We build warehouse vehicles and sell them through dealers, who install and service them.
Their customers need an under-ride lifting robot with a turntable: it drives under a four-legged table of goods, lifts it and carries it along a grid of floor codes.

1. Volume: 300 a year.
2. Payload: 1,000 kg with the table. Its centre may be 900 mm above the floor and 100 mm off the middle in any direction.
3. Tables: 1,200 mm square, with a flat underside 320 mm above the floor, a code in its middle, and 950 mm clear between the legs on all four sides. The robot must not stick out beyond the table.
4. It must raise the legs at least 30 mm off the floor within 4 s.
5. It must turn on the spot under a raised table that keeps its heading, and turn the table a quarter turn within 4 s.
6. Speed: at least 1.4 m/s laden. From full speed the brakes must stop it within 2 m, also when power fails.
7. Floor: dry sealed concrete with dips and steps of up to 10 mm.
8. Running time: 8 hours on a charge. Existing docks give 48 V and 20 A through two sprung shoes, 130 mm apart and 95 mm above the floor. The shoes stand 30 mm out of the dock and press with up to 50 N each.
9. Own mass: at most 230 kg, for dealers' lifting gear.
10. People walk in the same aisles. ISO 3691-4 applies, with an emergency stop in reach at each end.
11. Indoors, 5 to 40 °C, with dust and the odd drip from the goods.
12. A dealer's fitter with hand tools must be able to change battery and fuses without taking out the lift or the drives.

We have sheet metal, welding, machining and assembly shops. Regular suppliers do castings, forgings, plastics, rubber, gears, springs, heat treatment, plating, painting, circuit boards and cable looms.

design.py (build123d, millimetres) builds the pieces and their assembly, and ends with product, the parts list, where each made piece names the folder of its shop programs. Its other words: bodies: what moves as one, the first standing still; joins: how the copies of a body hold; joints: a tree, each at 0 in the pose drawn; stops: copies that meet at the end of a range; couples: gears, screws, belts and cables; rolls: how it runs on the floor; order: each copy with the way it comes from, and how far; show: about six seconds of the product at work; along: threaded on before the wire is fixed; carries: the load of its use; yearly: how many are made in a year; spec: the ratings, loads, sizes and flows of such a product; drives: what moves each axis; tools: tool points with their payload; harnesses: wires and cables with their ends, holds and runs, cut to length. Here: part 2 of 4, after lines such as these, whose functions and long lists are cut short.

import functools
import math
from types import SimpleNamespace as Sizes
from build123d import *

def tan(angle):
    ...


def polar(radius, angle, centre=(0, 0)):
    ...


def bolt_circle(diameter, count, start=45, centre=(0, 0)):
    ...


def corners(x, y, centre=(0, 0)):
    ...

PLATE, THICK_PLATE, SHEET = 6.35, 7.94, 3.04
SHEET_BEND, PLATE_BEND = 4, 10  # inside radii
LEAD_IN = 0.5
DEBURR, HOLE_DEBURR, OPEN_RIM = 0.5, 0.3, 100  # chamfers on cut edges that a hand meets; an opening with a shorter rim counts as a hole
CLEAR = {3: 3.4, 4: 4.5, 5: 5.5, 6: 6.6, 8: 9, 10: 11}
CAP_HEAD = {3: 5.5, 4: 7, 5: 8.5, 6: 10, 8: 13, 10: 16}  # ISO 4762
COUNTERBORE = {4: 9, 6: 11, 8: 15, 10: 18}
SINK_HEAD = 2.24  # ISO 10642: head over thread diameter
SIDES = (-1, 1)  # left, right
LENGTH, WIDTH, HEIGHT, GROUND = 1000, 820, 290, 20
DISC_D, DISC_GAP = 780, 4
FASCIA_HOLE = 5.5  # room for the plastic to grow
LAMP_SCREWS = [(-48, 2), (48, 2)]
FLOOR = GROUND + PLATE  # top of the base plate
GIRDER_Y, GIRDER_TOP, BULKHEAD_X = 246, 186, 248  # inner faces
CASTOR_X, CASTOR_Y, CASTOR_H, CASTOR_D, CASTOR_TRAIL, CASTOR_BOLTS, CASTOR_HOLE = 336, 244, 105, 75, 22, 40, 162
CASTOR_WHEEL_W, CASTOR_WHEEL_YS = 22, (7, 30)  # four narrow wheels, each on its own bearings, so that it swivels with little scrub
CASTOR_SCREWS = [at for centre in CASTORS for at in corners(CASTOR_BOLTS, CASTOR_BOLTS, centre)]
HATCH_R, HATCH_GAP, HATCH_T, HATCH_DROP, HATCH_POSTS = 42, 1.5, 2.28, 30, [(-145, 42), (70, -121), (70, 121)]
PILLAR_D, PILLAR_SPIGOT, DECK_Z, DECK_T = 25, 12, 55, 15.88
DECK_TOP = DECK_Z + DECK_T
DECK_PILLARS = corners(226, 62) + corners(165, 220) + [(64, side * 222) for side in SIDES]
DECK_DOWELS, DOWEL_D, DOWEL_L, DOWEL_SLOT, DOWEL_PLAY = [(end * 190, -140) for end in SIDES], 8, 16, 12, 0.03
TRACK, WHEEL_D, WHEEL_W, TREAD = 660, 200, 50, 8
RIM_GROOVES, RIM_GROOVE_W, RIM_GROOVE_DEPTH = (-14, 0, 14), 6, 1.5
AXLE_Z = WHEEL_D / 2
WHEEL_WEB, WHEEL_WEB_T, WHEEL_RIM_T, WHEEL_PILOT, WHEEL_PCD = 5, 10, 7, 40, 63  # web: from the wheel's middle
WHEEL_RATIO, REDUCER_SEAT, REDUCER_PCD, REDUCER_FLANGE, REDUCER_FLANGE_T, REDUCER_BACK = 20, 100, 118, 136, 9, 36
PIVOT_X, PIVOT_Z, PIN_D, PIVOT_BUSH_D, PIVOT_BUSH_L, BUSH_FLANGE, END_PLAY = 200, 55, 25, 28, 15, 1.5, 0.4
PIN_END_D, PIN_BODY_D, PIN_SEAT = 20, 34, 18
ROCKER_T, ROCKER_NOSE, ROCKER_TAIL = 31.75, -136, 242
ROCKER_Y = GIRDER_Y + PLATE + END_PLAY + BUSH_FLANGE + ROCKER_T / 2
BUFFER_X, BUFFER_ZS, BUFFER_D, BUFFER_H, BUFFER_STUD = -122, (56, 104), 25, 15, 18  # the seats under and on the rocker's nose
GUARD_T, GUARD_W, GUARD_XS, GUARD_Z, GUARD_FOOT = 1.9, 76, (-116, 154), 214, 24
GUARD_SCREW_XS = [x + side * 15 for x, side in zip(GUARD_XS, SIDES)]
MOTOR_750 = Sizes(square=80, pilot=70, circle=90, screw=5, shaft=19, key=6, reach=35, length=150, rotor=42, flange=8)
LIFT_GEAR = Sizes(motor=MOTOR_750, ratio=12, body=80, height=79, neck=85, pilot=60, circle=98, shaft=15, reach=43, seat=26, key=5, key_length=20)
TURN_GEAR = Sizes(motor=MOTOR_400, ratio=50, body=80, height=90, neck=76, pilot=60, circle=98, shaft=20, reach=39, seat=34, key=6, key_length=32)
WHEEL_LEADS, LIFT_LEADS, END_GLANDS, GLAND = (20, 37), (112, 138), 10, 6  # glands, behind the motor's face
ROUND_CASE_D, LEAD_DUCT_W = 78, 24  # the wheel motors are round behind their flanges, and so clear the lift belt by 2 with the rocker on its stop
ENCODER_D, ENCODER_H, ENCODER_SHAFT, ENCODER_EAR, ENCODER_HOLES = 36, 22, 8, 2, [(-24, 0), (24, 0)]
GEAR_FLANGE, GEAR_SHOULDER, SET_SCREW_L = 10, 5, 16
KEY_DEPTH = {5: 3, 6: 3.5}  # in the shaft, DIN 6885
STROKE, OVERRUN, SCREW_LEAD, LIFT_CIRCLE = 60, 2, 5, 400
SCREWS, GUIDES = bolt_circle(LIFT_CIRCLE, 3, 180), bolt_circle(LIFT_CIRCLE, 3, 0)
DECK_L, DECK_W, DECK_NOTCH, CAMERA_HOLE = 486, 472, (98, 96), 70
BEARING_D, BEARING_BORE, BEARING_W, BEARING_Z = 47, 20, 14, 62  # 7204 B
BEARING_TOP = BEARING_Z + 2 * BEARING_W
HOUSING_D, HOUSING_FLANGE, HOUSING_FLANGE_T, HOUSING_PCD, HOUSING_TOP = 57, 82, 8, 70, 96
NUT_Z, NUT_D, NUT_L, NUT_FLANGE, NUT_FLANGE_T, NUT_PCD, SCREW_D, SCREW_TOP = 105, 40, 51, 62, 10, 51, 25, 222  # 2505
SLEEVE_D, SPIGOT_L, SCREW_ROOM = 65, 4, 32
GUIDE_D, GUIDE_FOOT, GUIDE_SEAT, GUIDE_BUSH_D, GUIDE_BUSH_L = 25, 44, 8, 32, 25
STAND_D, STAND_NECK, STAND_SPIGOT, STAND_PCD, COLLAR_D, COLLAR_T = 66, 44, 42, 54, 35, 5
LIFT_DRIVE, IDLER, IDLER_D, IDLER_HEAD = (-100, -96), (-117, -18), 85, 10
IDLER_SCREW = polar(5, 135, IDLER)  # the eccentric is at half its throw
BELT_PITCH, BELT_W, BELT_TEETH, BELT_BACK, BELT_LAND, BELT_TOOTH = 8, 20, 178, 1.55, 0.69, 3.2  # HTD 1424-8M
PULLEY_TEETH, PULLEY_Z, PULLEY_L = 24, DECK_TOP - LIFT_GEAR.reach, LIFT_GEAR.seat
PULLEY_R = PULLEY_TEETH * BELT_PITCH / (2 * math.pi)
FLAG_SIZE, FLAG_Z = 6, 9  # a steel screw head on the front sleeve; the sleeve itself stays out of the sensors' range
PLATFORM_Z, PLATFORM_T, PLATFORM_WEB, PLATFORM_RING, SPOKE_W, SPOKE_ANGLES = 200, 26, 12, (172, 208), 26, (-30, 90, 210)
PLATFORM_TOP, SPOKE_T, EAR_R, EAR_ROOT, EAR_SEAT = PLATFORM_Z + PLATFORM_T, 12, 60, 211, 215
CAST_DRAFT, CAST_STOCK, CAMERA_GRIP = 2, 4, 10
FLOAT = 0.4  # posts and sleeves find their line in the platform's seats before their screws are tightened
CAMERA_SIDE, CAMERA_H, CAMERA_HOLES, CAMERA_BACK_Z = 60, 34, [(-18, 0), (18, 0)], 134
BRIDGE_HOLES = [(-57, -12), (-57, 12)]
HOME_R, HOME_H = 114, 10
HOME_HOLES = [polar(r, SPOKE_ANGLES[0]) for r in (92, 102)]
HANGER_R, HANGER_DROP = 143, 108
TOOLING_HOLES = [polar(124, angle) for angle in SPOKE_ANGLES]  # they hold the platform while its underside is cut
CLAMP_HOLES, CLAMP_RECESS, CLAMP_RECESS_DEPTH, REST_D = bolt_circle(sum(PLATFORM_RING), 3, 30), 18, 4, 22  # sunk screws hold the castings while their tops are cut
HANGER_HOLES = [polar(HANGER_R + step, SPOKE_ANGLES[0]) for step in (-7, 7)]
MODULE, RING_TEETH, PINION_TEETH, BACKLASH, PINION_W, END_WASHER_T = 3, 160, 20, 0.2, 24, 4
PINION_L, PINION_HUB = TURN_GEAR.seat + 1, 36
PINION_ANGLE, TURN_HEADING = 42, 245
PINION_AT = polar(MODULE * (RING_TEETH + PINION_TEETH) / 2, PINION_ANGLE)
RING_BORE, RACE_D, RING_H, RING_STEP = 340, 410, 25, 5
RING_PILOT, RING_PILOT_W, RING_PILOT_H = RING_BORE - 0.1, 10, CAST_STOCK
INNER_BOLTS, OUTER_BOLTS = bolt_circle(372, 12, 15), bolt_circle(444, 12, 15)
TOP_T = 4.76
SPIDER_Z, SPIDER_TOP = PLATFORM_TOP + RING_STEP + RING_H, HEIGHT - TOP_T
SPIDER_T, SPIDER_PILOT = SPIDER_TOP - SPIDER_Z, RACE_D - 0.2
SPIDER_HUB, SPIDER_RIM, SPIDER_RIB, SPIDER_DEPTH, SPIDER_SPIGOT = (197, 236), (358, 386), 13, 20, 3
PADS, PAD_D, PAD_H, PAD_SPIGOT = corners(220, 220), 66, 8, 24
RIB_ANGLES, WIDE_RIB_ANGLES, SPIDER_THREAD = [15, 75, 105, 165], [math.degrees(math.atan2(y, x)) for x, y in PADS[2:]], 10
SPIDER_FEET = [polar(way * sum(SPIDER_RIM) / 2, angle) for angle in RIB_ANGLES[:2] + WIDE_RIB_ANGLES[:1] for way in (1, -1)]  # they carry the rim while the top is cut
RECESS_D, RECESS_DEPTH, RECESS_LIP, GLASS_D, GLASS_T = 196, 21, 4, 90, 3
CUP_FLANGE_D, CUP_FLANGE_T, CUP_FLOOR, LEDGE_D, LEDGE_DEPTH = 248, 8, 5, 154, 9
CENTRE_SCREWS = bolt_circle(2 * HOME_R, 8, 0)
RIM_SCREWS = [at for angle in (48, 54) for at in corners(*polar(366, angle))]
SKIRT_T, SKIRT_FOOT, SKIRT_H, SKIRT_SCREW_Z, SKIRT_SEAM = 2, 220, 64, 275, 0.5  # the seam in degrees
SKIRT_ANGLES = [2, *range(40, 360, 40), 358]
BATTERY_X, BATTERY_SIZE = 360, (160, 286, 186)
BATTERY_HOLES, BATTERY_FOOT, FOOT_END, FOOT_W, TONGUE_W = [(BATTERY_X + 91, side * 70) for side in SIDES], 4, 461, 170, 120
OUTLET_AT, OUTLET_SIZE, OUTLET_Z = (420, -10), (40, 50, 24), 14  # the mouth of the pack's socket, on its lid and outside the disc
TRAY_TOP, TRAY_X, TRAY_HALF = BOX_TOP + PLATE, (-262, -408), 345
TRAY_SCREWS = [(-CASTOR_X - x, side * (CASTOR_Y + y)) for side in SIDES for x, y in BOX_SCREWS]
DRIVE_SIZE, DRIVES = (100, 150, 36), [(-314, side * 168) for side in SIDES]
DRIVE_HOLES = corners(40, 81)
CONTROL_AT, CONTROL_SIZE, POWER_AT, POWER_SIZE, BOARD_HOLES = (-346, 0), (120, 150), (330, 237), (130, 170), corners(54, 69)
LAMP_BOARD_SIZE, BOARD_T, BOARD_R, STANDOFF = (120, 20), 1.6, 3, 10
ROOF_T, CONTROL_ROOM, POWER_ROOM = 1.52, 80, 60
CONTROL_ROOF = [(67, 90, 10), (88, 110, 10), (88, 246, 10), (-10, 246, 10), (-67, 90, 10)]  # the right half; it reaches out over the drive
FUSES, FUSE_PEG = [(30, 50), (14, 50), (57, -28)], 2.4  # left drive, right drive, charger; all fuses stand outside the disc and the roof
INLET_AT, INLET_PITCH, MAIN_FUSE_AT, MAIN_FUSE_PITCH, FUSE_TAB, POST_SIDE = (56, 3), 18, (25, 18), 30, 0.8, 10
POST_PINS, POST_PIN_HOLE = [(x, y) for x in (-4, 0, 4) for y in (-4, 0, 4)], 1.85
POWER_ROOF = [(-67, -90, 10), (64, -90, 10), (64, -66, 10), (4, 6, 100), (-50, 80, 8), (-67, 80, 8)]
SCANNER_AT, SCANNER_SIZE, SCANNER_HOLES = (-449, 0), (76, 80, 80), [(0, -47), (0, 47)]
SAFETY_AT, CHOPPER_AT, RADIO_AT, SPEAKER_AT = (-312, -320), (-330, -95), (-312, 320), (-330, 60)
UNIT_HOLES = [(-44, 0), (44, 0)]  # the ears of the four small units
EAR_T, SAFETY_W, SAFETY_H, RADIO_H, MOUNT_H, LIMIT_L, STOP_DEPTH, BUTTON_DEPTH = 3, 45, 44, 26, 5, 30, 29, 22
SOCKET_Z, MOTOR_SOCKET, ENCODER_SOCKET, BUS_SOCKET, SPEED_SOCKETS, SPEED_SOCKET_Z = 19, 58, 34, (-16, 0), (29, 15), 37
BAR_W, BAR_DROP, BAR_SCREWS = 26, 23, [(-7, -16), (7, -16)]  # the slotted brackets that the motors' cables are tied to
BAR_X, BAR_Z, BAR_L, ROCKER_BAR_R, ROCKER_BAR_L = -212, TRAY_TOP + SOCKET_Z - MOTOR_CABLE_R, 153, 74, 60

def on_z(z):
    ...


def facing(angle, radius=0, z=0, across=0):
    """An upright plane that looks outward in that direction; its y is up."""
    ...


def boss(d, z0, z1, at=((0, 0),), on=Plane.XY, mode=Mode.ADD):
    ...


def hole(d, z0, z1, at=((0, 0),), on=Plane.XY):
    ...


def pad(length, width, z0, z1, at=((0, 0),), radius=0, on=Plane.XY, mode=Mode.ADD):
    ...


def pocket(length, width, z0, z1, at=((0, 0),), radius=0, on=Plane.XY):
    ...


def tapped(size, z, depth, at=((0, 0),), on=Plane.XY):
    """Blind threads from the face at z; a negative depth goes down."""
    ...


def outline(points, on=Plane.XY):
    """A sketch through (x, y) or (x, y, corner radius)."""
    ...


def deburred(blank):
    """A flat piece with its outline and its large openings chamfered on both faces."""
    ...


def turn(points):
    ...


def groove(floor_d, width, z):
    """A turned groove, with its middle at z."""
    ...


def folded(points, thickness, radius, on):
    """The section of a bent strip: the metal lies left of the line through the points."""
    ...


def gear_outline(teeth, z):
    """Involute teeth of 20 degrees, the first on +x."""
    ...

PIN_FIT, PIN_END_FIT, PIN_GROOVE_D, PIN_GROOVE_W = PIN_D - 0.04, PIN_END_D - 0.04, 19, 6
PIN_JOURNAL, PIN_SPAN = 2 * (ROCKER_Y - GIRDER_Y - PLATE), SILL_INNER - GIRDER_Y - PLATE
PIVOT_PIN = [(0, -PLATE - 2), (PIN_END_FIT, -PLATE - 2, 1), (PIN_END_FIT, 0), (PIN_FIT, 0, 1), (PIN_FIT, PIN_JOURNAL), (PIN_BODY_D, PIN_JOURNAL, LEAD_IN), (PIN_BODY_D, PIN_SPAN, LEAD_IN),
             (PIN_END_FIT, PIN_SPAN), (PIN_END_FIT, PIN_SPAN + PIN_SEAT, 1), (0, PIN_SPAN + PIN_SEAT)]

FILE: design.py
def make_pivot_pin():
    with BuildPart() as pin:
        turn(PIVOT_PIN)
        groove(PIN_GROOVE_D, PIN_GROOVE_W, PIN_SPAN + PIN_SEAT / 2)
    return pin.part


def make_wheel_guard():
    (front, rear), top = GUARD_XS, GUARD_Z
    with BuildPart() as guard:
        section = [(front - GUARD_FOOT, FLOOR), (front, FLOOR), (front, top), (rear, top), (rear, FLOOR), (rear + GUARD_FOOT, FLOOR)]
        extrude(folded(section, GUARD_T, SHEET_BEND, Plane.XZ), amount=GUARD_W / 2, both=True)
        hole(CLEAR[6], FLOOR, FLOOR + GUARD_T, [(x, 0) for x in GUARD_SCREW_XS])
    return guard.part


def tie_bar(length, pitch):
    """An L with a row of slots for cable ties. The origin is on the wall, level with its top; the cables run along x."""
    with BuildPart() as bar:
        extrude(folded([(length, 0), (0, 0), (0, -BAR_DROP)], SHEET, SHEET_BEND, Plane.YZ), amount=BAR_W / 2, both=True)
        hole(CLEAR[4], -SHEET, 0, BAR_SCREWS, Plane.XZ)
        pocket(10, 3.5, -SHEET, 0, [(0, y) for y in range(length - 6, 12, -pitch)])
    return bar.part


def make_rocker_tie_bar():
    return tie_bar(ROCKER_BAR_L, 9)


def make_drive_tie_bar():
    return tie_bar(BAR_L, 12)


def tube(outside, inside, length):
    with BuildPart() as piece:
        with BuildSketch():
            Circle(outside / 2)
            Circle(inside / 2, mode=Mode.SUBTRACT)
        extrude(amount=length)
    return piece.part


HUB_D = WHEEL_D - 2 * TREAD
HUB_BORE = HUB_D - 2 * WHEEL_RIM_T
WHEEL_HUB = [(WHEEL_PILOT, WHEEL_WEB, LEAD_IN), (HUB_BORE, WHEEL_WEB, 3), (HUB_BORE, -WHEEL_W / 2, 1), (HUB_D, -WHEEL_W / 2), (HUB_D, WHEEL_W / 2),
             (HUB_BORE, WHEEL_W / 2, 1), (HUB_BORE, WHEEL_WEB + WHEEL_WEB_T, 3), (WHEEL_PILOT, WHEEL_WEB + WHEEL_WEB_T)]


def make_wheel_hub():
    with BuildPart() as hub:
        turn(WHEEL_HUB)
        for z in RIM_GROOVES:
            groove(HUB_D - 2 * RIM_GROOVE_DEPTH, RIM_GROOVE_W, z)
        hole(CLEAR[8], 0, WHEEL_W, bolt_circle(WHEEL_PCD, 6, 0))
    return hub.part


def make_tyre():
    """Polyurethane of 93 Shore A, moulded onto the hub's blasted and primed rim and into its grooves."""
    with BuildPart() as tyre:
        revolve(outline([(HUB_D / 2, -WHEEL_W / 2), (AXLE_Z, -WHEEL_W / 2, 4), (AXLE_Z, WHEEL_W / 2, 4), (HUB_D / 2, WHEEL_W / 2)], Plane.XZ), Axis.Z)
        with BuildSketch(Plane.XZ):
            with Locations(*[(HUB_D / 2, z) for z in RIM_GROOVES]):
                Rectangle(2 * RIM_GROOVE_DEPTH, RIM_GROOVE_W)
        revolve(axis=Axis.Z)
    return tyre.part


# ---- Lift
HOUSING_SCREWS = [at for centre in SCREWS for at in bolt_circle(HOUSING_PCD, 4, 0, centre)]
STAND_SCREWS = [at for centre in GUIDES for at in bolt_circle(STAND_PCD, 4, 45, centre)]
NUT_SCREWS = [at for centre in SCREWS for at in bolt_circle(NUT_PCD, 4, 45, centre)]
LIFT_GEAR_SCREWS = bolt_circle(LIFT_GEAR.circle, 4, 45, LIFT_DRIVE)
DECK_SEATS = ((HOUSING_D, SCREWS), (STAND_SPIGOT, GUIDES), (LIFT_GEAR.pilot, [LIFT_DRIVE]))
DECK_WINDOWS = [((102, 0), 76, 170), ((-100, 86), 60, 70)]  # centre, length, width


def make_lift_deck():
    with BuildPart() as deck:
        with BuildSketch():
            x, y = DECK_L / 2, DECK_W / 2
            quarter = [(x, 110, 20), (185, y, 15), (DECK_NOTCH[0] / 2, y, 4), (DECK_NOTCH[0] / 2, DECK_NOTCH[1], 8)]
            half = quarter + [(-a, b, r) for a, b, r in quarter[::-1]]
            add(outline(half + [(-a, -b, r) for a, b, r in half]))
            for centre, length, width in DECK_WINDOWS:
                with Locations(centre):
                    RectangleRounded(length, width, 20, mode=Mode.SUBTRACT)
            Circle(CAMERA_HOLE / 2, mode=Mode.SUBTRACT)
            with Locations(DECK_DOWELS[1]):
                SlotOverall(DOWEL_SLOT, DOWEL_D + DOWEL_PLAY, mode=Mode.SUBTRACT)
        extrude(amount=DECK_T)
        for d, places in DECK_SEATS:
            hole(d, 0, DECK_T, places)
        rims = deck.faces().sort_by(Axis.Z)[-1].edges().filter_by(GeomType.CIRCLE)
        chamfer([e for e in rims if e.is_closed and round(2 * e.radius) in [d for d, _ in DECK_SEATS]], LEAD_IN)
        for d, places in ((6, HOUSING_SCREWS + LIFT_GEAR_SCREWS), (4, BRIDGE_HOLES + HATCH_POSTS), (CLEAR[6], STAND_SCREWS), (CLEAR[8] + 1, DECK_PILLARS), (10, [IDLER_SCREW]),
                          (DOWEL_D + DOWEL_PLAY, DECK_DOWELS[:1])):
            hole(d, 0, DECK_T, places)
    return deck.part


BORE_GROOVE = (49.5, 1.85)  # DIN 472
SCREW_HOUSING = [(d, z - DECK_TOP, *edge) for d, z, *edge in (
    (40, DECK_Z), (HOUSING_D - 0.04, DECK_Z, 1), (HOUSING_D - 0.04, DECK_TOP), (HOUSING_FLANGE, DECK_TOP), (HOUSING_FLANGE, DECK_TOP + HOUSING_FLANGE_T, LEAD_IN),
    (HOUSING_D, DECK_TOP + HOUSING_FLANGE_T), (HOUSING_D, HOUSING_TOP, LEAD_IN), (BEARING_D, HOUSING_TOP, 1), (BEARING_D, BEARING_Z), (40, BEARING_Z))]


def make_screw_housing():
    with BuildPart() as housing:
        turn(SCREW_HOUSING)
        hole(BORE_GROOVE[0], BEARING_TOP - DECK_TOP, BEARING_TOP - DECK_TOP + BORE_GROOVE[1])
        hole(CLEAR[6], 0, HOUSING_FLANGE_T, bolt_circle(HOUSING_PCD, 4, 0))
    return housing.part


SLEEVE_L, SLEEVE_THREAD = PLATFORM_Z - NUT_Z - NUT_FLANGE_T, 13
NUT_SLEEVE = [(NUT_D + 0.05, 0, LEAD_IN), (SLEEVE_D, 0, LEAD_IN), (SLEEVE_D, SLEEVE_L, LEAD_IN), (NUT_D - 0.2, SLEEVE_L), (NUT_D - 0.2, SLEEVE_L + SPIGOT_L, 1),
              (SCREW_ROOM, SLEEVE_L + SPIGOT_L), (SCREW_ROOM, NUT_L - NUT_FLANGE_T + 2), (NUT_D + 0.05, NUT_L - NUT_FLANGE_T + 2)]


def make_nut_sleeve():
    with BuildPart() as sleeve:
        turn(NUT_SLEEVE)
        tapped(6, 0, SLEEVE_THREAD, bolt_circle(NUT_PCD, 4))
        tapped(6, SLEEVE_L, -SLEEVE_THREAD, bolt_circle(NUT_PCD, 4))
        hole(FLAG_SIZE, 0, SLEEVE_D, on=facing(180, 0, FLAG_Z))
    return sleeve.part


STAND_L, STAND_STEP = PLATFORM_Z - OVERRUN - DECK_TOP, GUIDE_FOOT + STROKE + OVERRUN - DECK_TOP  # its top and its step stop the lift
GUIDE_STAND = [(COLLAR_D + 2, -SPIGOT_L), (STAND_SPIGOT - 0.04, -SPIGOT_L, LEAD_IN), (STAND_SPIGOT - 0.04, 0), (STAND_D, 0, LEAD_IN), (STAND_D, 20), (STAND_NECK, 31),
               (STAND_NECK, STAND_L, LEAD_IN), (GUIDE_BUSH_D, STAND_L, 1), (GUIDE_BUSH_D, STAND_STEP), (COLLAR_D + 2, STAND_STEP)]


def make_guide_stand():
    with BuildPart() as stand:
        turn(GUIDE_STAND)
        tapped(6, 0, SLEEVE_THREAD, bolt_circle(STAND_PCD, 4))
    return stand.part


GUIDE_L, GUIDE_FIT, GUIDE_THREAD = PLATFORM_Z + GUIDE_SEAT - GUIDE_FOOT, GUIDE_D - 0.04, 16
GUIDE_POST = [(0, 0), (GUIDE_FIT, 0, 1), (GUIDE_FIT, GUIDE_L, 1), (0, GUIDE_L)]
STOP_COLLAR = [(8.5, 0), (COLLAR_D, 0, 0.3), (COLLAR_D, COLLAR_T, 0.3), (8.5, COLLAR_T)]


def make_guide_post():
    with BuildPart() as post:
        turn(GUIDE_POST)
        tapped(8, 0, GUIDE_THREAD)
        tapped(8, GUIDE_L, -GUIDE_THREAD)
    return post.part


def make_stop_collar():
    with BuildPart() as collar:
        turn(STOP_COLLAR)
    return collar.part


def make_camera_bracket():
    rise = CAMERA_BACK_Z - DECK_TOP
    with BuildPart() as bracket:
        extrude(folded([(-66, 0), (-37, 0), (-37, rise), (28, rise)], SHEET, SHEET_BEND, Plane.XZ), amount=21, both=True)
        hole(CLEAR[4], 0, SHEET, BRIDGE_HOLES)
        hole(CLEAR[4], rise, rise + SHEET, CAMERA_HOLES)
    return bracket.part


TURN_GEAR_SCREWS = bolt_circle(TURN_GEAR.circle, 4, TURN_HEADING + 45, PINION_AT)


def round_corners(sketch, radius):
    """Fillets every sharp corner of the sketch that is being built."""
    ends = [(e @ t, e % t) for e in sketch.edges() for t in (0, 1)]
    meets = [(v, [way for at, way in ends if (at - v.center()).length < 1e-4]) for v in sketch.vertices()]
    fillet([v for v, ways in meets if ways[0].cross(ways[1]).length > 0.01], radius)


def clamp_recesses(at):
    """They end in the drill's point, which seats a countersunk screw."""
    hole(CLAMP_RECESS, -CLAMP_RECESS_DEPTH, 0, at)
    with Locations(*[(x, y, -CLAMP_RECESS_DEPTH) for x, y in at]):
        Cone(0, CLAMP_RECESS / 2, CLAMP_RECESS / 2 / tan(59), align=(Align.CENTER, Align.CENTER, Align.MAX), mode=Mode.SUBTRACT)


def ear_room(start, z):
    """The wedge under the ear in which the turning drive's flange lies, from that radius outward."""
    return outline([(start, -26, 12), (start + 50, -76), (start + 130, -76), (start + 130, 76), (start + 50, 76), (start, 26, 12)], on_z(z).rotated((0, 0, PINION_ANGLE)))


@functools.cache
def platform_casting():
    """A ring with six bosses, three spokes, the camera's pad and the turning drive's ear. The origin is the middle of the finished top."""
    with BuildPart() as casting:
        with BuildSketch(on_z(CAST_STOCK)) as top:
            Circle(PLATFORM_RING[1])
            Circle(PLATFORM_RING[0], mode=Mode.SUBTRACT)
            with Locations(*SCREWS):
                Circle(SLEEVE_D / 2 + 4)
            with Locations(*GUIDES):
                Circle(STAND_NECK / 2 + 3)
            Circle(45)
            for angle in SPOKE_ANGLES:
                Rectangle(PLATFORM_RING[0] + 10, SPOKE_W, rotation=angle, align=(Align.MIN, Align.CENTER))
            with Locations(PINION_AT):
                Circle(EAR_R)
                Rectangle(88, 2 * EAR_R, rotation=PINION_ANGLE, align=(Align.MAX, Align.CENTER))
            round_corners(top, 5)
        extrude(amount=-PLATFORM_T - 2 * CAST_STOCK)
        draft(casting.faces().filter_by(Axis.Z, reverse=True), on_z(CAST_STOCK), -CAST_DRAFT)
        below = -PLATFORM_T - CAST_STOCK - 1
        revolve(outline([(0, below), (PLATFORM_RING[0] - 9, below), (PLATFORM_RING[0] - 10, -SPOKE_T, 3), (0, -SPOKE_T)], Plane.XZ), Axis.Z, mode=Mode.SUBTRACT)
        extrude(ear_room(EAR_ROOT, below), amount=-PLATFORM_WEB - CAST_STOCK - below, taper=CAST_DRAFT, mode=Mode.SUBTRACT)
    return casting.part


def make_lift_platform():
    with BuildPart() as platform:
        inner = RING_PILOT - 2 * RING_PILOT_W
        turn([(inner, 0), (RING_PILOT, 0), (RING_PILOT, RING_PILOT_H, 1), (inner, RING_PILOT_H)])  # a land on each spoke centres the slewing ring
        boss(LENGTH, -PLATFORM_T, 0)
        hole(2 * SLEEVE_D, 0, RING_PILOT_H, SCREWS)
        add(platform_casting(), mode=Mode.INTERSECT)
        extrude(ear_room(EAR_SEAT, -PLATFORM_T), amount=PLATFORM_T - PLATFORM_WEB, mode=Mode.SUBTRACT)
        for d, places in ((SCREW_ROOM, SCREWS), (TURN_GEAR.pilot, [PINION_AT]), (8, INNER_BOLTS), (CLEAR[4], CAMERA_HOLES), (3, HOME_HOLES), (4, HANGER_HOLES), (CLEAR[6], TOOLING_HOLES + CLAMP_HOLES)):
            hole(d, -PLATFORM_T, 0, places)
        clamp_recesses(CLAMP_HOLES)
        for size, places in ((6, NUT_SCREWS + TURN_GEAR_SCREWS), (8, GUIDES)):
            hole(CLEAR[size], -PLATFORM_T, 0, places)
            hole(COUNTERBORE[size], -size - 0.5, 0, places)
        hole(COUNTERBORE[4], -PLATFORM_T, -CAMERA_GRIP, CAMERA_HOLES)
        hole(GUIDE_D + FLOAT, -PLATFORM_T, GUIDE_SEAT - PLATFORM_T, GUIDES)
        hole(NUT_D + FLOAT, -PLATFORM_T, SPIGOT_L + 1 - PLATFORM_T, SCREWS)
        for d, depth, places in ((NUT_D + FLOAT, PLATFORM_T, SCREWS), (GUIDE_D + FLOAT, PLATFORM_T, GUIDES), (TURN_GEAR.pilot, PLATFORM_WEB, [PINION_AT])):
            with Locations(*[(x, y, -depth) for x, y in places]):
                Cone(d / 2 + LEAD_IN + 1, d / 2 + LEAD_IN - 1, 2, mode=Mode.SUBTRACT)
    return platform.part


def make_cable_hanger():
    with BuildPart() as hanger:
        extrude(folded([(9, 0), (-17, 0), (-17, -HANGER_DROP)], SHEET, SHEET_BEND, Plane.YZ), amount=13, both=True)
        hole(CLEAR[4], -SHEET, 0, [(-7, 0), (7, 0)])
        pocket(12, 4, 0, 20, [(0, -drop) for drop in range(20, HANGER_DROP, 16)], on=Plane.XZ)
    return hanger.part


# ---- Turntable
def keyway(bore, width):
    """How far the hub's keyway reaches from the axis, DIN 6885."""
    return bore / 2 + {5: 2.3, 6: 2.8}[width]


def keyed_bore(bore, width, z0, z1):
    hole(bore, z0, z1)
    pocket(keyway(bore, width), width, z0, z1, [(keyway(bore, width) / 2, 0)])


def make_pinion():
    with BuildPart() as pinion:
        extrude(gear_outline(PINION_TEETH, PINION_L - PINION_W), amount=PINION_W, dir=(0, 0, 1))
        boss(PINION_HUB, 0, PINION_L)
        hole(TURN_GEAR.shaft, 0, PINION_L)
        chamfer([e for e in pinion.edges() if e.is_closed and e.radius < PINION_HUB / 2], LEAD_IN)
        reach = keyway(TURN_GEAR.shaft, TURN_GEAR.key)
        pocket(reach, TURN_GEAR.key, 0, PINION_L, [(reach / 2, 0)])
    return pinion.part


@functools.cache
def spider_casting():
    """Hub and rim joined by twelve ribs, the wide ones under the pads; six feet under the rim. The origin is the middle of the finished top."""
    with BuildPart() as casting:
        with BuildSketch(on_z(CAST_STOCK)) as top:
            Circle(SPIDER_RIM[1] + CAST_STOCK)
            Circle(SPIDER_RIM[0], mode=Mode.SUBTRACT)
            for angle in RIB_ANGLES + WIDE_RIB_ANGLES:
                Rectangle(2 * SPIDER_RIM[0] + 10, SPIDER_RIB * (1 + 3 * (angle in WIDE_RIB_ANGLES)), rotation=angle)
            Circle(SPIDER_HUB[1] + 3)
            Circle(SPIDER_HUB[0] - 3, mode=Mode.SUBTRACT)
            round_corners(top, 10)
        extrude(amount=-SPIDER_DEPTH - CAST_STOCK)
        draft(casting.faces().filter_by(Axis.Z, reverse=True), on_z(CAST_STOCK), -CAST_DRAFT)
        with BuildSketch(on_z(-SPIDER_DEPTH)):
            Circle(SPIDER_HUB[1])
            Circle(SPIDER_HUB[0], mode=Mode.SUBTRACT)
            with Locations(*SPIDER_FEET):
                Circle(REST_D / 2)
        extrude(amount=SPIDER_DEPTH - SPIDER_T - SPIDER_SPIGOT - CAST_STOCK, taper=CAST_DRAFT)
        fillet([e for e in casting.edges().filter_by(GeomType.CIRCLE) if e.is_closed and math.isclose(e.radius, REST_D / 2)], 2.5)
    return casting.part


def make_disc_spider():
    with BuildPart() as spider:
        turn([(0, -SPIDER_T - SPIDER_SPIGOT), (SPIDER_PILOT, -SPIDER_T - SPIDER_SPIGOT, LEAD_IN), (SPIDER_PILOT, -SPIDER_T), (2 * SPIDER_RIM[1], -SPIDER_T), (2 * SPIDER_RIM[1], 0), (0, 0)])
        boss(REST_D + 2, -SPIDER_T - SPIDER_SPIGOT, 0, SPIDER_FEET)
        add(spider_casting(), mode=Mode.INTERSECT)
        hole(CLEAR[6], -SPIDER_T - SPIDER_SPIGOT, 0, SPIDER_FEET)
        clamp_recesses(SPIDER_FEET)
        hole(CLEAR[10], -SPIDER_T, 0, OUTER_BOLTS)
        hole(COUNTERBORE[10], -10.5, 0, OUTER_BOLTS)
        hole(10, -SPIDER_DEPTH, 0, PADS)  # they also take the eye bolts by which the robot is hoisted
        tapped(4, 0, -SPIDER_THREAD, RIM_SCREWS)
        for angle in SKIRT_ANGLES:
            tapped(4, 0, -SPIDER_THREAD, on=facing(angle, SPIDER_RIM[1], SKIRT_SCREW_Z - SPIDER_TOP))
    return spider.part


def countersink(size, z, at):
    with Locations(*[(x, y, z) for x, y in at]):
        CounterSinkHole(CLEAR[size] / 2, SINK_HEAD * size / 2, counter_sink_angle=90)


def top_plate_blank():
    with BuildPart() as plate:
        with BuildSketch():
            Circle(DISC_D / 2)
            Circle(RECESS_D / 2 + RECESS_LIP + 0.3, mode=Mode.SUBTRACT)
            with Locations(*PADS):
                Circle(PAD_SPIGOT / 2, mode=Mode.SUBTRACT)
        extrude(amount=TOP_T)
        countersink(4, TOP_T, CENTRE_SCREWS + RIM_SCREWS)
    return plate.part


def make_top_plate():
    return deburred(top_plate_blank())


PAD = [(0, -4), (PAD_SPIGOT - 0.4, -4, LEAD_IN), (PAD_SPIGOT - 0.4, 0), (PAD_D, 0), (PAD_D, 3), (PAD_D - 8, 5.5), (30, PAD_H), (0, PAD_H)]


def make_locating_pad():
    with BuildPart() as button:
        turn(PAD)
        countersink(10, PAD_H, [(0, 0)])
    return button.part


CUP_D, BOWL_D = RECESS_D + 2 * RECESS_LIP, LEDGE_D + 2 * RECESS_LIP
CENTRE_RING = [(GLASS_D - 12, -RECESS_DEPTH - CUP_FLOOR, DEBURR), (BOWL_D, -RECESS_DEPTH - CUP_FLOOR, LEAD_IN), (BOWL_D, -TOP_T - CUP_FLANGE_T), (CUP_FLANGE_D, -TOP_T - CUP_FLANGE_T, DEBURR),
               (CUP_FLANGE_D, -TOP_T, DEBURR), (CUP_D, -TOP_T), (CUP_D, 0, LEAD_IN), (RECESS_D, 0, 1), (RECESS_D, -LEDGE_DEPTH, 1), (LEDGE_D, -LEDGE_DEPTH, 1),
               (LEDGE_D, -RECESS_DEPTH, 1), (GLASS_D + 2, -RECESS_DEPTH, DEBURR), (GLASS_D + 2, -RECESS_DEPTH - GLASS_T), (GLASS_D - 12, -RECESS_DEPTH - GLASS_T, DEBURR)]
HOME_FLAG = polar(HOME_R, SPOKE_ANGLES[0])


def make_centre_ring():
    with BuildPart() as ring:
        turn(CENTRE_RING)
        hole(4, -RECESS_DEPTH, 0, CENTRE_SCREWS + [HOME_FLAG])
    return ring.part


def make_guard_skirt():
    with BuildPart() as skirt:
        with BuildSketch(facing(SKIRT_SEAM / 2 - 90)):
            with Locations((SPIDER_RIM[1], SKIRT_FOOT)):
                Rectangle(SKIRT_T, SKIRT_H, align=Align.MIN)
        revolve(axis=Axis.Z, revolution_arc=360 - SKIRT_SEAM)
        for angle in SKIRT_ANGLES:
            hole(FASCIA_HOLE, -1, 5, on=facing(angle, SPIDER_RIM[1], SKIRT_SCREW_Z))
    return skirt.part


# ---- Electrics
def around(centre, offsets):
    return [(centre[0] + x, centre[1] + y) for x, y in offsets]


UNIT_SCREWS = [at for centre in DRIVES for at in around(centre, DRIVE_HOLES)] + around(SCANNER_AT, SCANNER_HOLES) + around(SAFETY_AT, UNIT_HOLES) + around(RADIO_AT, UNIT_HOLES)
CONTROL_POSTS, POWER_POSTS = around(CONTROL_AT, BOARD_HOLES), around(POWER_AT, BOARD_HOLES)
INLET_POSTS = around(POWER_AT, around(INLET_AT, [(0, side * INLET_PITCH / 2) for side in SIDES]))  # minus, plus
FUSE_POSTS = around(POWER_AT, around(MAIN_FUSE_AT, [(side * MAIN_FUSE_PITCH / 2, 0) for side in SIDES]))


def make_electrics_plate():
    back, front = TRAY_X
    half = [(back - 22, 50, 6), (back, 50, 6), (back, TRAY_HALF, 6), (-366, TRAY_HALF, 6), (-388, 296, 20), (-388, 222, 20), (front, 186, 10), (front, 55, 8), (SCANNER_AT[0] - 30, 55, 8)]
    with BuildPart() as plate:
        extrude(outline(half + [(x, -y, r) for x, y, r in half[::-1]]), amount=PLATE)
        hole(CLEAR[5], 0, PLATE, TRAY_SCREWS)
        hole(CLEAR[8] + 1, 0, PLATE, CASTOR_SCREWS[:8])  # over the screws' tips
        hole(4, 0, PLATE, UNIT_SCREWS + CONTROL_POSTS)
    return plate.part


def board(size, holes, d):
    with BuildPart() as laminate:
        pad(*size, 0, BOARD_T, radius=BOARD_R)
        hole(d, 0, BOARD_T, holes)
    return laminate.part


def make_control_board():
    return board(CONTROL_SIZE, BOARD_HOLES, 4.3)


def make_power_board():
    with BuildPart() as laminate:
        add(board(POWER_SIZE, BOARD_HOLES, 4.3))
        hole(FUSE_PEG, 0, BOARD_T, FUSES)
        hole(POST_PIN_HOLE, 0, BOARD_T, [at for post in INLET_POSTS + FUSE_POSTS for at in around(post, POST_PINS)], Plane((-POWER_AT[0], -POWER_AT[1], 0)))
    return laminate.part


def make_drip_roof():
    """It keeps what falls through the gap round the disc off the control board and the drives' vents."""
    with BuildPart() as roof:
        extrude(outline(CONTROL_ROOF + [(x, -y, r) for x, y, r in CONTROL_ROOF[::-1]]), amount=ROOF_T)
        hole(CLEAR[4] + 0.5, 0, ROOF_T, BOARD_HOLES)
    return roof.part

def make_power_roof():
    """It covers the power board to 19 past the gap round the disc, and leaves the fuses and the battery's terminals open from above."""
    with BuildPart() as roof:
        extrude(outline(POWER_ROOF), amount=ROOF_T)
        hole(CLEAR[4] + 0.5, 0, ROOF_T, BOARD_HOLES[:3])
    return roof.part


def make_lamp_board():
    return board(LAMP_BOARD_SIZE, LAMP_SCREWS, 3.2)


# ---- Bought: fasteners
def hexagon(across, z0, z1, mode=Mode.ADD):
    with BuildSketch(on_z(z0)) as flats:
        RegularPolygon(across / 2, 6, major_radius=False)
    extrude(flats.sketch, amount=z1 - z0, mode=mode)


def screw(size, length, head, key):
    """head: its contour from the shank up."""
    with BuildPart() as piece:
        turn([(0, -length), (size, -length, 0.12 * size), *head, (0, head[-1][1])])
        hexagon(key, head[-1][1] - 0.42 * size, head[-1][1], Mode.SUBTRACT)
    return piece.part


@functools.cache
def make_cap_screw(size, length):
    return screw(size, length, [(size, 0), (CAP_HEAD[size], 0), (CAP_HEAD[size], size, 0.1 * size)], {3: 2.5, 4: 3, 5: 4, 6: 5, 8: 6, 10: 8}[size])


@functools.cache
def make_button_screw(size, length):
    head = {4: 7.6, 5: 9.5, 6: 10.5}[size]
    return screw(size, length, [(size, 0), (head, 0), (head, 0.08 * size), (0.8 * head, 0.36 * size), (0.48 * head, 0.55 * size)], {4: 2.5, 5: 3, 6: 4}[size])


@functools.cache
def make_sunk_screw(size, length):
    return screw(size, length, [(size, (1 - SINK_HEAD) * size / 2), (SINK_HEAD * size, 0)], {4: 2.5, 10: 6}[size])


def make_set_screw():
    return screw(5, SET_SCREW_L, [(5, 0)], 2.5)


def make_tapping_screw():
    with BuildPart() as piece:
        turn([(0, -9.5), (0.6, -9.5), (2.9, -7.2), (2.9, 0), (5.5, 0), (5.5, 2.4, 1), (0, 2.4)])
        pocket(3, 0.7, 1, 3)
        pocket(0.7, 3, 1, 3)
    return piece.part


def make_nut(size, across, height):
    with BuildPart() as nut:
        hexagon(across, 0, height)
        hole(size, 0, height)
    return nut.part


def make_standoff(length):
    with BuildPart() as standoff:
        hexagon(7, 0, length)
        boss(4, -6, 0)
        hole(4, length - 8, length)
    return standoff.part


INTERNAL_CIRCLIP_T = 1.75  # ring thickness
INTERNAL_CIRCLIP_LUG = 6.4  # height of the lugs, across the ring
INTERNAL_CIRCLIP_B = 4.4  # ring's width opposite the gap
INTERNAL_CIRCLIP_HOLE = 2.5  # plier holes
INTERNAL_CIRCLIP_GROOVE = 49.5  # groove diameter
INTERNAL_CIRCLIP_GAP = 7.3  # gap between the lugs, fitted


def make_internal_circlip_ring():
    outer = INTERNAL_CIRCLIP_GROOVE / 2  # it presses on the groove's floor
    reach, across = outer - INTERNAL_CIRCLIP_LUG + INTERNAL_CIRCLIP_HOLE, INTERNAL_CIRCLIP_GAP / 2 + INTERNAL_CIRCLIP_HOLE  # a plier hole from the middle of the ring, and of the gap
    turn = math.asin(across / reach)
    with BuildPart() as ring:
        with BuildSketch() as flat:
            Circle(outer + INTERNAL_CIRCLIP_B)
            with Locations((0, -0.2 * INTERNAL_CIRCLIP_B)):
                Circle(outer - 0.8 * INTERNAL_CIRCLIP_B, mode=Mode.SUBTRACT)  # off centre: the ring thins towards its lugs
            with Locations(Location((0, 0, 0), (0, 0, math.degrees(turn)))):
                with Locations((-INTERNAL_CIRCLIP_GAP / 4, -outer)):
                    Rectangle(2 * INTERNAL_CIRCLIP_HOLE + INTERNAL_CIRCLIP_GAP / 2, 2 * INTERNAL_CIRCLIP_LUG)
            mirror(about=Plane.YZ)
            Circle(outer, mode=Mode.INTERSECT)
            Rectangle(INTERNAL_CIRCLIP_GAP, 2 * outer, align=(Align.CENTER, Align.MAX), mode=Mode.SUBTRACT)
            fillet(flat.vertices(), 0.2 * INTERNAL_CIRCLIP_B)
            with Locations(*[(side * across, -reach * math.cos(turn)) for side in (-1, 1)]):
                Circle(INTERNAL_CIRCLIP_HOLE / 2, mode=Mode.SUBTRACT)  # for the pliers
        extrude(amount=INTERNAL_CIRCLIP_T)
    return ring.part


def make_key(g):
    with BuildPart() as key:
        with BuildSketch():
            SlotOverall(g.key_length, g.key)
        extrude(amount=g.key)
        chamfer(key.edges().filter_by(Plane.XY), 0.3)
    return key.part


def key_floor(g, z):
    """The floor of a keyway on the +x side of a shaft, DIN 6885."""
    return Plane((g.shaft / 2 - KEY_DEPTH[g.key], 0, z), x_dir=(0, 0, 1), z_dir=(1, 0, 0))


def key_seat(g, z):
    with BuildSketch(key_floor(g, z)) as slot:
        SlotOverall(g.key_length, g.key)
    extrude(slot.sketch, amount=g.key, mode=Mode.SUBTRACT)


def make_dowel():
    with BuildPart() as dowel:
        turn([(0, 0), (DOWEL_D, 0, 0.8), (DOWEL_D, DOWEL_L, 0.8), (0, DOWEL_L)])
    return dowel.part


def make_buffer_stud():
    with BuildPart() as stud:
        turn([(0, -2), (BUFFER_D, -2), (BUFFER_D, 0), (6, 0), (6, BUFFER_STUD, 0.7), (0, BUFFER_STUD)])
    return stud.part


def make_buffer_rubber():
    with BuildPart() as rubber:
        boss(BUFFER_D, -BUFFER_H, -2)
    return rubber.part


def make_tie_mount():
    with BuildPart() as mount:
        pad(19, 19, 0, 1.5, radius=2)
        pad(12, 8, 0, MOUNT_H)
        pocket(6, 8, 1.5, MOUNT_H - 1.5)
    return mount.part


# ---- Bought: motors and reducers
def make_servo_stator(m, glands, rear_shaft=False, round_case=False):
    """Flange, winding, brake and encoder in one case. The shaft points along +z; the glands are on the -x side, or on the end if none are given."""
    core = (-m.length + 68, -14)
    with BuildPart() as case:
        with BuildSketch() as body:
            if round_case:
                Circle(ROUND_CASE_D / 2)
                Rectangle(m.square / 2, LEAD_DUCT_W, align=(Align.MAX, Align.CENTER))
            else:
                Rectangle(m.square, m.square)
                chamfer(body.vertices(), 0.31 * m.square)
        extrude(amount=-m.length)
        for seam in (62, 26):  # brake and encoder housings
            with BuildSketch(on_z(seam - m.length)):
                Circle(m.square)
                Circle((ROUND_CASE_D if round_case else m.square) / 2 - 1, mode=Mode.SUBTRACT)
            extrude(amount=1.5, mode=Mode.SUBTRACT)
        pad(m.square, m.square, -m.flange, 0, radius=0.13 * m.square)
        boss(m.pilot - 0.04, 0, 3)
        for depth in glands:
            boss(13, 0, GLAND, on=facing(180, m.square / 2, -depth))
        if not glands:
            boss(13, -m.length - GLAND, -m.length, [(0, side * END_GLANDS) for side in SIDES])
        hole(CLEAR[m.screw], -m.flange, 0, bolt_circle(m.circle, 4))
        hole(m.rotor + 1, core[0] - 0.1, core[1] + 0.1)
        hole(m.shaft + 0.06, 19.9 - m.length, 3)
        if rear_shaft:
            hole(ENCODER_SHAFT + 1, -m.length, 20 - m.length)
            hole(3, -m.length, 8 - m.length, ENCODER_HOLES)
    return case.part


def make_servo_rotor(m, rear_shaft=False):
    with BuildPart() as rotor:
        boss(m.shaft, 20 - m.length, m.reach)
        boss(m.rotor, -m.length + 68, -14)
        pad(m.key, m.key, 8, m.reach - 2, [(keyway(m.shaft, m.key) - 0.3 - m.key / 2, 0)])
        if rear_shaft:
            extrude(flatted_shaft(20 - m.length), amount=-16 - ENCODER_H)
    return rotor.part


def flatted_shaft(z):
    with BuildSketch(on_z(z)) as section:
        Circle(ENCODER_SHAFT / 2)
        with Locations((ENCODER_SHAFT - 1, 0)):
            Rectangle(ENCODER_SHAFT, ENCODER_SHAFT, mode=Mode.SUBTRACT)
    return section.sketch


def make_encoder_case():
    """It stands on the motor's end; its gland is on the -x side."""
    with BuildPart() as case:
        turn([(0, ENCODER_H - 2), (20.06, ENCODER_H - 2), (20.06, 2), (12, 2), (12, 0), (ENCODER_D, 0), (ENCODER_D, ENCODER_H, 1), (0, ENCODER_H)])
        pad(14, 10, 0, ENCODER_EAR, ENCODER_HOLES, 2)
        hole(CLEAR[3], 0, ENCODER_EAR, ENCODER_HOLES)
        boss(8, -2, 1, on=facing(180, ENCODER_D / 2, ENCODER_H - 6))
    return case.part


def make_encoder_hub():
    with BuildPart() as hub:
        boss(20, 2.1, ENCODER_H - 2.1)
        extrude(flatted_shaft(0), amount=ENCODER_H, mode=Mode.SUBTRACT)
    return hub.part


def motor_socket(m, sun, on):
    """What a reducer has for its motor: pilot, threads and the room of its input shaft, along the plane's z."""
    hole(m.pilot, 0, 4, on=on)
    hole(m.screw, 0, 12, bolt_circle(m.circle, 4), on)
    hole(m.shaft + 9, 0, 6, on=on)
    hole(m.shaft + 15.06, 5.9, m.reach + 4.1, on=on)
    hole(13, 0, sun + 0.5, on=on)


def make_reducer_input(m, sun):
    with BuildPart() as shaft:
        boss(m.shaft + 15, 6, m.reach + 4)
        boss(12, m.reach, sun)
        keyed_bore(m.shaft, m.key, 0, m.reach + 0.5)
    return shaft.part


WHEEL_FACE, WHEEL_SUN = TRACK / 2 + WHEEL_WEB - ROCKER_Y - ROCKER_T / 2, 58


def make_wheel_reducer_housing():
    with BuildPart() as housing:
        turn([(0, -REDUCER_BACK), (REDUCER_SEAT - 0.04, -REDUCER_BACK, LEAD_IN), (REDUCER_SEAT - 0.04, 0), (REDUCER_FLANGE, 0), (REDUCER_FLANGE, REDUCER_FLANGE_T, 1),
              (REDUCER_SEAT, REDUCER_FLANGE_T), (REDUCER_SEAT, WHEEL_FACE - 4, 1), (82, WHEEL_FACE - 4), (82, 38), (88, 38), (88, 6), (0, 6)])
        hole(CLEAR[8], 0, REDUCER_FLANGE_T, bolt_circle(REDUCER_PCD, 6, 30))
        motor_socket(MOTOR_750, WHEEL_SUN, on_z(-REDUCER_BACK))
    return housing.part


def make_wheel_reducer_output():
    with BuildPart() as output:
        turn([(0, 6.1), (87.94, 6.1), (87.94, 37.9), (81.9, 37.9), (81.9, WHEEL_FACE, LEAD_IN), (WHEEL_PILOT - 0.04, WHEEL_FACE), (WHEEL_PILOT - 0.04, WHEEL_FACE + 6, 1), (0, WHEEL_FACE + 6)])
        hole(13, 0, WHEEL_SUN - REDUCER_BACK + 0.5)
        hole(8, WHEEL_FACE - 18, WHEEL_FACE, bolt_circle(WHEEL_PCD, 6, 0))
    return output.part


def motor_face(g):
    """Where the motor sits on a right-angle reducer."""
    return Plane((g.neck, 0, -g.height), x_dir=(0, 1, 0), z_dir=(-1, 0, 0))


def bevel_reach(g):
    return g.neck - (g.shaft + GEAR_SHOULDER + 1) / 2


def make_angle_reducer_housing(g):
    """A bevel stage under a planetary stage; the output points along +z."""
    with BuildPart() as housing:
        turn([(0, -g.height - g.body / 2), (g.body, -g.height - g.body / 2, 4), (g.body, 0), (g.pilot - 0.04, 0), (g.pilot - 0.04, 4, LEAD_IN), (0, 4)])
        pad(g.body + 4, g.body + 4, -GEAR_FLANGE, 0, radius=8)
        boss(54, 0, g.neck, on=motor_face(g))
        pad(g.motor.square, g.motor.square, 0, 20, radius=8, on=motor_face(g))
        motor_socket(g.motor, g.neck - 5, motor_face(g))
        hole(CLEAR[6] if g is LIFT_GEAR else 6, -GEAR_FLANGE, 0, bolt_circle(g.circle, 4))
        hole(g.shaft + GEAR_SHOULDER + 0.06, -g.height - 20.1, 4)
        hole(g.body - 19, -40.1, -11.9)
    return housing.part


def make_angle_reducer_output(g):
    journal = g.shaft + GEAR_SHOULDER
    with BuildPart() as output:
        turn([(0, -g.height - 20), (journal, -g.height - 20), (journal, -40), (g.body - 20, -40), (g.body - 20, -12), (journal, -12), (journal, g.reach - g.seat), (g.shaft, g.reach - g.seat),
              (g.shaft, g.reach, LEAD_IN), (0, g.reach)])
        key_seat(g, g.reach - g.seat / 2)
        hole(6, g.reach - 16, g.reach)
    return output.part


# ---- Bought: castors
def make_castor_plate():
    with BuildPart() as plate:
        pad(100, 100, CASTOR_H - 6, CASTOR_H, radius=12)
        boss(78, CASTOR_H - 18, CASTOR_H)
        hole(CLEAR[8] + 0.5, CASTOR_H - 6, CASTOR_H, corners(CASTOR_BOLTS, CASTOR_BOLTS))
        hole(66.1, CASTOR_H - 15.05, CASTOR_H - 7)
        hole(54.1, CASTOR_H - 18, CASTOR_H - 7)
    return plate.part


def make_castor_fork():
    axle = CASTOR_D / 2
    with BuildPart() as fork:
        turn([(0, CASTOR_H - 26), (72, CASTOR_H - 26, 2), (72, CASTOR_H - 19), (54, CASTOR_H - 19), (54, CASTOR_H - 15), (66, CASTOR_H - 15), (66, CASTOR_H - 7), (0, CASTOR_H - 7)])
        extrude(outline([(-28, CASTOR_H - 25), (CASTOR_TRAIL - 10, axle - 14, 12), (CASTOR_TRAIL + 14, axle - 14, 12), (32, CASTOR_H - 25)], Plane.XZ), amount=6, both=True)
        hole(15.06, -7, 7, [(CASTOR_TRAIL, axle)], Plane.XZ)
    return fork.part


def make_castor_wheels():
    with BuildPart() as wheels:  # the four wheels and their axle are drawn as one
        boss(15, 0, CASTOR_WHEEL_YS[0])
        boss(26, 6.2, CASTOR_WHEEL_YS[1])
        for y in CASTOR_WHEEL_YS:
            turn([(0, y), (CASTOR_D, y, 2), (CASTOR_D, y + CASTOR_WHEEL_W, 2), (52, y + CASTOR_WHEEL_W), (48, y + CASTOR_WHEEL_W - 3), (0, y + CASTOR_WHEEL_W - 3)])
        mirror(about=Plane.XY)
    return wheels.part


# ---- Bought: lift
LOCK_NUT_H = 8


def make_ball_screw():
    seat = PULLEY_Z + PULLEY_L
    with BuildPart() as shaft:
        turn([(0, PULLEY_Z), (LIFT_GEAR.shaft, PULLEY_Z, LEAD_IN), (LIFT_GEAR.shaft, seat), (BEARING_BORE, seat, LEAD_IN), (BEARING_BORE, BEARING_TOP), (28, BEARING_TOP),
              (28, HOUSING_TOP), (SCREW_D, HOUSING_TOP), (SCREW_D, SCREW_TOP, 1), (0, SCREW_TOP)])
        key_seat(LIFT_GEAR, PULLEY_Z + PULLEY_L / 2)
        hexagon(10, SCREW_TOP - 10, SCREW_TOP, Mode.SUBTRACT)  # a key holds it here while its lock nut is tightened
    return shaft.part


def make_ball_nut():
    with BuildPart() as nut:
        turn([(SCREW_D + 0.06, 0), (NUT_FLANGE, 0), (NUT_FLANGE, NUT_FLANGE_T), (NUT_D, NUT_FLANGE_T), (NUT_D, NUT_L, 1), (SCREW_D + 0.06, NUT_L)])
        pad(NUT_FLANGE + 2, 48, 0, NUT_L, mode=Mode.INTERSECT)
        hole(CLEAR[6], 0, NUT_FLANGE_T, bolt_circle(NUT_PCD, 4) + bolt_circle(NUT_PCD, 2, 0))
    return nut.part


def make_bearing_ring(inner):
    """7204 B; the balls are drawn as a ridge on the inner ring."""
    with BuildPart() as ring:
        if inner:
            turn([(BEARING_BORE, 0, 0.6), (30, 0), (30, 3), (39.94, 5), (39.94, 9), (30, 11), (30, BEARING_W), (BEARING_BORE, BEARING_W, 0.6)])
        else:
            turn([(37, 0), (BEARING_D, 0, 0.6), (BEARING_D, BEARING_W, 0.6), (37, BEARING_W), (37, 9.63), (40, 9.03), (40, 4.97), (37, 4.37)])
    return ring.part


def make_lock_nut():
    with BuildPart() as nut:
        turn([(BEARING_BORE, 0), (36, 0, LEAD_IN), (36, LOCK_NUT_H - 1), (30, LOCK_NUT_H), (BEARING_BORE, LOCK_NUT_H)])
        hole(4, 0, 5, bolt_circle(28, 4, 0))  # for a face spanner
    return nut.part


def make_pulley():
    tip, middle = PULLEY_R - BELT_LAND, PULLEY_L / 2 - 1
    with BuildPart() as pulley:
        with BuildSketch():
            Circle(tip)
            with PolarLocations(tip, PULLEY_TEETH):
                Polygon((1, 3.3), (-BELT_TOOTH - 0.3, 1.7), (-BELT_TOOTH - 0.3, -1.7), (1, -3.3), align=None, mode=Mode.SUBTRACT)
        extrude(amount=2 * middle)
        boss(2 * tip + 6, 0, 1)
        boss(2 * tip + 6, 2 * middle - 1, 2 * middle)
        boss(30, 0, PULLEY_L)
        keyed_bore(LIFT_GEAR.shaft, LIFT_GEAR.key, 0, PULLEY_L)
        hole(5, 0, tip + 1, on=facing(0, 0, PULLEY_L / 2))
    return pulley.part


def belt_path():
    """For each wheel, anticlockwise round the loop: centre, pitch radius (negative on the idler), the headings in and out in radians, and the straight that follows."""
    back = -IDLER_D / 2 - BELT_BACK
    wheels = [(SCREWS[0], PULLEY_R), (IDLER, back), (LIFT_DRIVE, PULLEY_R), (SCREWS[1], PULLEY_R), (SCREWS[2], PULLEY_R)]
    pairs = list(zip(wheels, wheels[1:] + wheels[:1]))
    headings = [math.atan2(b[1] - a[1], b[0] - a[0]) - math.asin((rb - ra) / math.dist(a, b)) for (a, ra), (b, rb) in pairs]
    path = []
    for k, ((a, ra), (b, rb)) in enumerate(pairs):
        wrap = (headings[k] - headings[k - 1]) % math.copysign(2 * math.pi, ra)
        path.append((a, ra, headings[k - 1], headings[k - 1] + wrap, math.sqrt(math.dist(a, b) ** 2 - (rb - ra) ** 2)))
    return path


BELT = belt_path()
BELT_STEP = sum(r * (b - a) + run for _, r, a, b, run in BELT) / BELT_TEETH


def on_wheel(centre, radius, heading):
    return centre[0] + radius * math.sin(heading), centre[1] - radius * math.cos(heading)


def belt_point(along, outward):
    for centre, r, a, b, run in BELT:
        if along < r * (b - a):
            return on_wheel(centre, r + outward, a + along / r)
        along -= r * (b - a)
        if along < run:
            return polar(along, math.degrees(b), on_wheel(centre, r + outward, b))
        along -= run


def pulley_angle(at):
    """The turn that lays the pulley's grooves under the belt's teeth."""
    along = 0
    for centre, r, a, b, run in BELT:
        if centre == at:
            return (math.degrees(a + (BELT_STEP / 2 - along) % BELT_STEP / r) - 90) % (360 / PULLEY_TEETH)
        along += r * (b - a) + run


def make_belt():
    tooth = [(-2.6, 0), (-1.4, BELT_TOOTH), (1.4, BELT_TOOTH), (2.6, 0)]
    inside = [belt_point((k + 0.5) * BELT_STEP + u, -BELT_LAND - depth) for k in range(BELT_TEETH) for u, depth in tooth]
    with BuildPart() as belt:
        with BuildLine() as back:
            for centre, r, a, b, run in BELT:
                points = [on_wheel(centre, r + BELT_BACK, heading) for heading in (a, (a + b) / 2, b)]
                ThreePointArc(*points)
                Line(points[2], polar(run, math.degrees(b), points[2]))
        extrude(Face(back.wire(), [Wire.make_polygon(inside)]), amount=BELT_W, dir=(0, 0, 1))
    return belt.part


def make_idler_eccentric():
    """A key in its socket turns it about its screw; both are reached through the hatch."""
    (x, y), = around((-IDLER[0], -IDLER[1]), [IDLER_SCREW])
    with BuildPart() as hub:
        turn([(0, PULLEY_Z), (46, PULLEY_Z), (46, PULLEY_Z + 3), (40, PULLEY_Z + 3), (40, DECK_Z - 6), (46, DECK_Z - 6), (46, DECK_Z), (0, DECK_Z)])
        hole(10.2, PULLEY_Z, DECK_Z, [(x, y)])
        hole(COUNTERBORE[10], PULLEY_Z, PULLEY_Z + IDLER_HEAD, [(x, y)])
        with BuildSketch(on_z(PULLEY_Z)):
            with Locations((-2.4 * x, -2.4 * y)):
                RegularPolygon(4, 6, major_radius=False)
        extrude(amount=8, mode=Mode.SUBTRACT)
    return hub.part


def make_idler_roller():
    with BuildPart() as roller:
        turn([(47, PULLEY_Z), (IDLER_D, PULLEY_Z, 1), (IDLER_D, DECK_Z - 3, 1), (47, DECK_Z - 3), (47, DECK_Z - 6.1), (40.06, DECK_Z - 6.1), (40.06, PULLEY_Z + 3.1), (47, PULLEY_Z + 3.1)])
    return roller.part


def make_pivot_bush():
    with BuildPart() as bush:
        turn([(PIN_D, -PIVOT_BUSH_L), (PIVOT_BUSH_D, -PIVOT_BUSH_L, 0.4), (PIVOT_BUSH_D, 0), (35, 0), (35, BUSH_FLANGE), (PIN_D, BUSH_FLANGE, 0.8)])
    return bush.part


def make_guide_bush():
    with BuildPart() as bush:
        turn([(GUIDE_D, 0, 0.6), (GUIDE_BUSH_D, 0, 0.6), (GUIDE_BUSH_D, GUIDE_BUSH_L, 0.6), (GUIDE_D, GUIDE_BUSH_L, 0.6)])
    return bush.part


# ---- Bought: slewing ring; the balls are drawn as a ridge on the inner ring
RACE_Z = (RING_STEP + RING_H) / 2


def make_slewing_inner_ring():
    with BuildPart() as ring:
        turn([(RING_BORE, 0, 1), (RACE_D - 2, 0), (RACE_D - 2, RACE_Z - 7), (RACE_D + 11.9, RACE_Z), (RACE_D - 2, RACE_Z + 7), (RACE_D - 2, RING_H), (RING_BORE, RING_H, 1)])
        hole(CLEAR[8], 0, RING_H, INNER_BOLTS)
        hole(COUNTERBORE[8], RING_H - 9, RING_H, INNER_BOLTS)
        boss(7, -10, 2, on=facing(60, RING_BORE / 2, RACE_Z))  # grease nipple
    return ring.part


def make_slewing_gear_ring():
    with BuildPart() as ring:
        extrude(Rot(0, 0, PINION_ANGLE) * gear_outline(RING_TEETH, RING_STEP), amount=RING_H - 3, dir=(0, 0, 1))
        boss(2 * SPIDER_HUB[1] - 4, RING_STEP, RING_STEP + RING_H)
        hole(RACE_D, 0, 2 * RING_H)
        revolve(outline([(RACE_D / 2 - 1, RACE_Z - 7.05), (RACE_D / 2 + 6, RACE_Z), (RACE_D / 2 - 1, RACE_Z + 7.05)], Plane.XZ), Axis.Z, mode=Mode.SUBTRACT)
        hole(10, 0, 2 * RING_H, OUTER_BOLTS)
    return ring.part


# ---- Bought: electrics
def make_battery():
    (length, width, height), stop = BATTERY_SIZE, BULKHEAD_X + PLATE
    with BuildPart() as pack:
        pad(length, width, 0, height, radius=6)
        pad(length + 2, width + 2, height - 16, height, radius=7)  # lid
        pad(FOOT_END - stop, FOOT_W, 0, BATTERY_FOOT, [((FOOT_END + stop) / 2 - BATTERY_X, 0)], 5)  # its shoulders meet the bulkhead where the screws line up
        pad(length, TONGUE_W, 0, BATTERY_FOOT, [(BULKHEAD_X - 2 - BATTERY_X + length / 2, 0)], 5)  # slides under the bulkhead, so the pack comes out rearward
        hole(CLEAR[6] + 1, 0, BATTERY_FOOT, around((-BATTERY_X, 0), BATTERY_HOLES))
        pocket(100, 44, height - 22, height, [(0, side * 90) for side in SIDES], 10)
        pad(104, 14, height - 6, height, [(0, side * 90) for side in SIDES])  # handles
        pad(*OUTLET_SIZE[:2], height, height + OUTLET_SIZE[2], [(OUTLET_AT[0] - BATTERY_X, OUTLET_AT[1] - OUTLET_SIZE[1] / 2)], 2)
        pocket(17, 16.5, -15.5, 0, [(side * 9.5, 0) for side in SIDES], on=facing(90, OUTLET_AT[1], height + OUTLET_Z, BATTERY_X - OUTLET_AT[0]))  # SB50
    return pack.part


def make_board_terminal():
    """Its solder pins are left out"""
    with BuildPart() as terminal:
        pad(POST_SIDE, POST_SIDE, 0, POST_SIDE)
        hole(5, 0, POST_SIDE)
    return terminal.part


def make_main_fuse():
    with BuildPart() as fuse:
        pad(MAIN_FUSE_PITCH + 11, 12, 0, FUSE_TAB, radius=3)
        pad(16, 12, -3.5, 4.5, radius=1)
        hole(CLEAR[5], 0, FUSE_TAB, [(side * MAIN_FUSE_PITCH / 2, 0) for side in SIDES])
    return fuse.part


def make_servo_drive():
    length, width, height = DRIVE_SIZE
    with BuildPart() as drive:
        pad(length, width, 0, height, radius=3)
        pad(length, width + 24, 0, EAR_T, radius=3)
        hole(CLEAR[4], 0, EAR_T, DRIVE_HOLES)
        pocket(18, 3, height - 2, height, [(-36, y) for y in range(-60, 61, 8)])
        back, front = facing(0, length / 2, SOCKET_Z), facing(180, length / 2, SOCKET_Z)
        pocket(19.6, 8.6, -8.5, 0, [(side * MOTOR_SOCKET, 0) for side in SIDES], on=back)  # MR60
        pocket(10.5, 7.5, -6.5, 0, [(side * ENCODER_SOCKET, 0) for side in SIDES], on=back)  # Micro-Fit 2 x 3
        for face in (back, front):
            pocket(15.7, 8.3, -8.5, 0, on=face)  # XT60, both on the DC bus
            boss(3.5, -8.5, -1, [(side * 3.6, 0) for side in SIDES], face)
        pocket(16.5, 7.5, height - 6.5, height, [BUS_SOCKET])  # Micro-Fit 2 x 5
    return drive.part
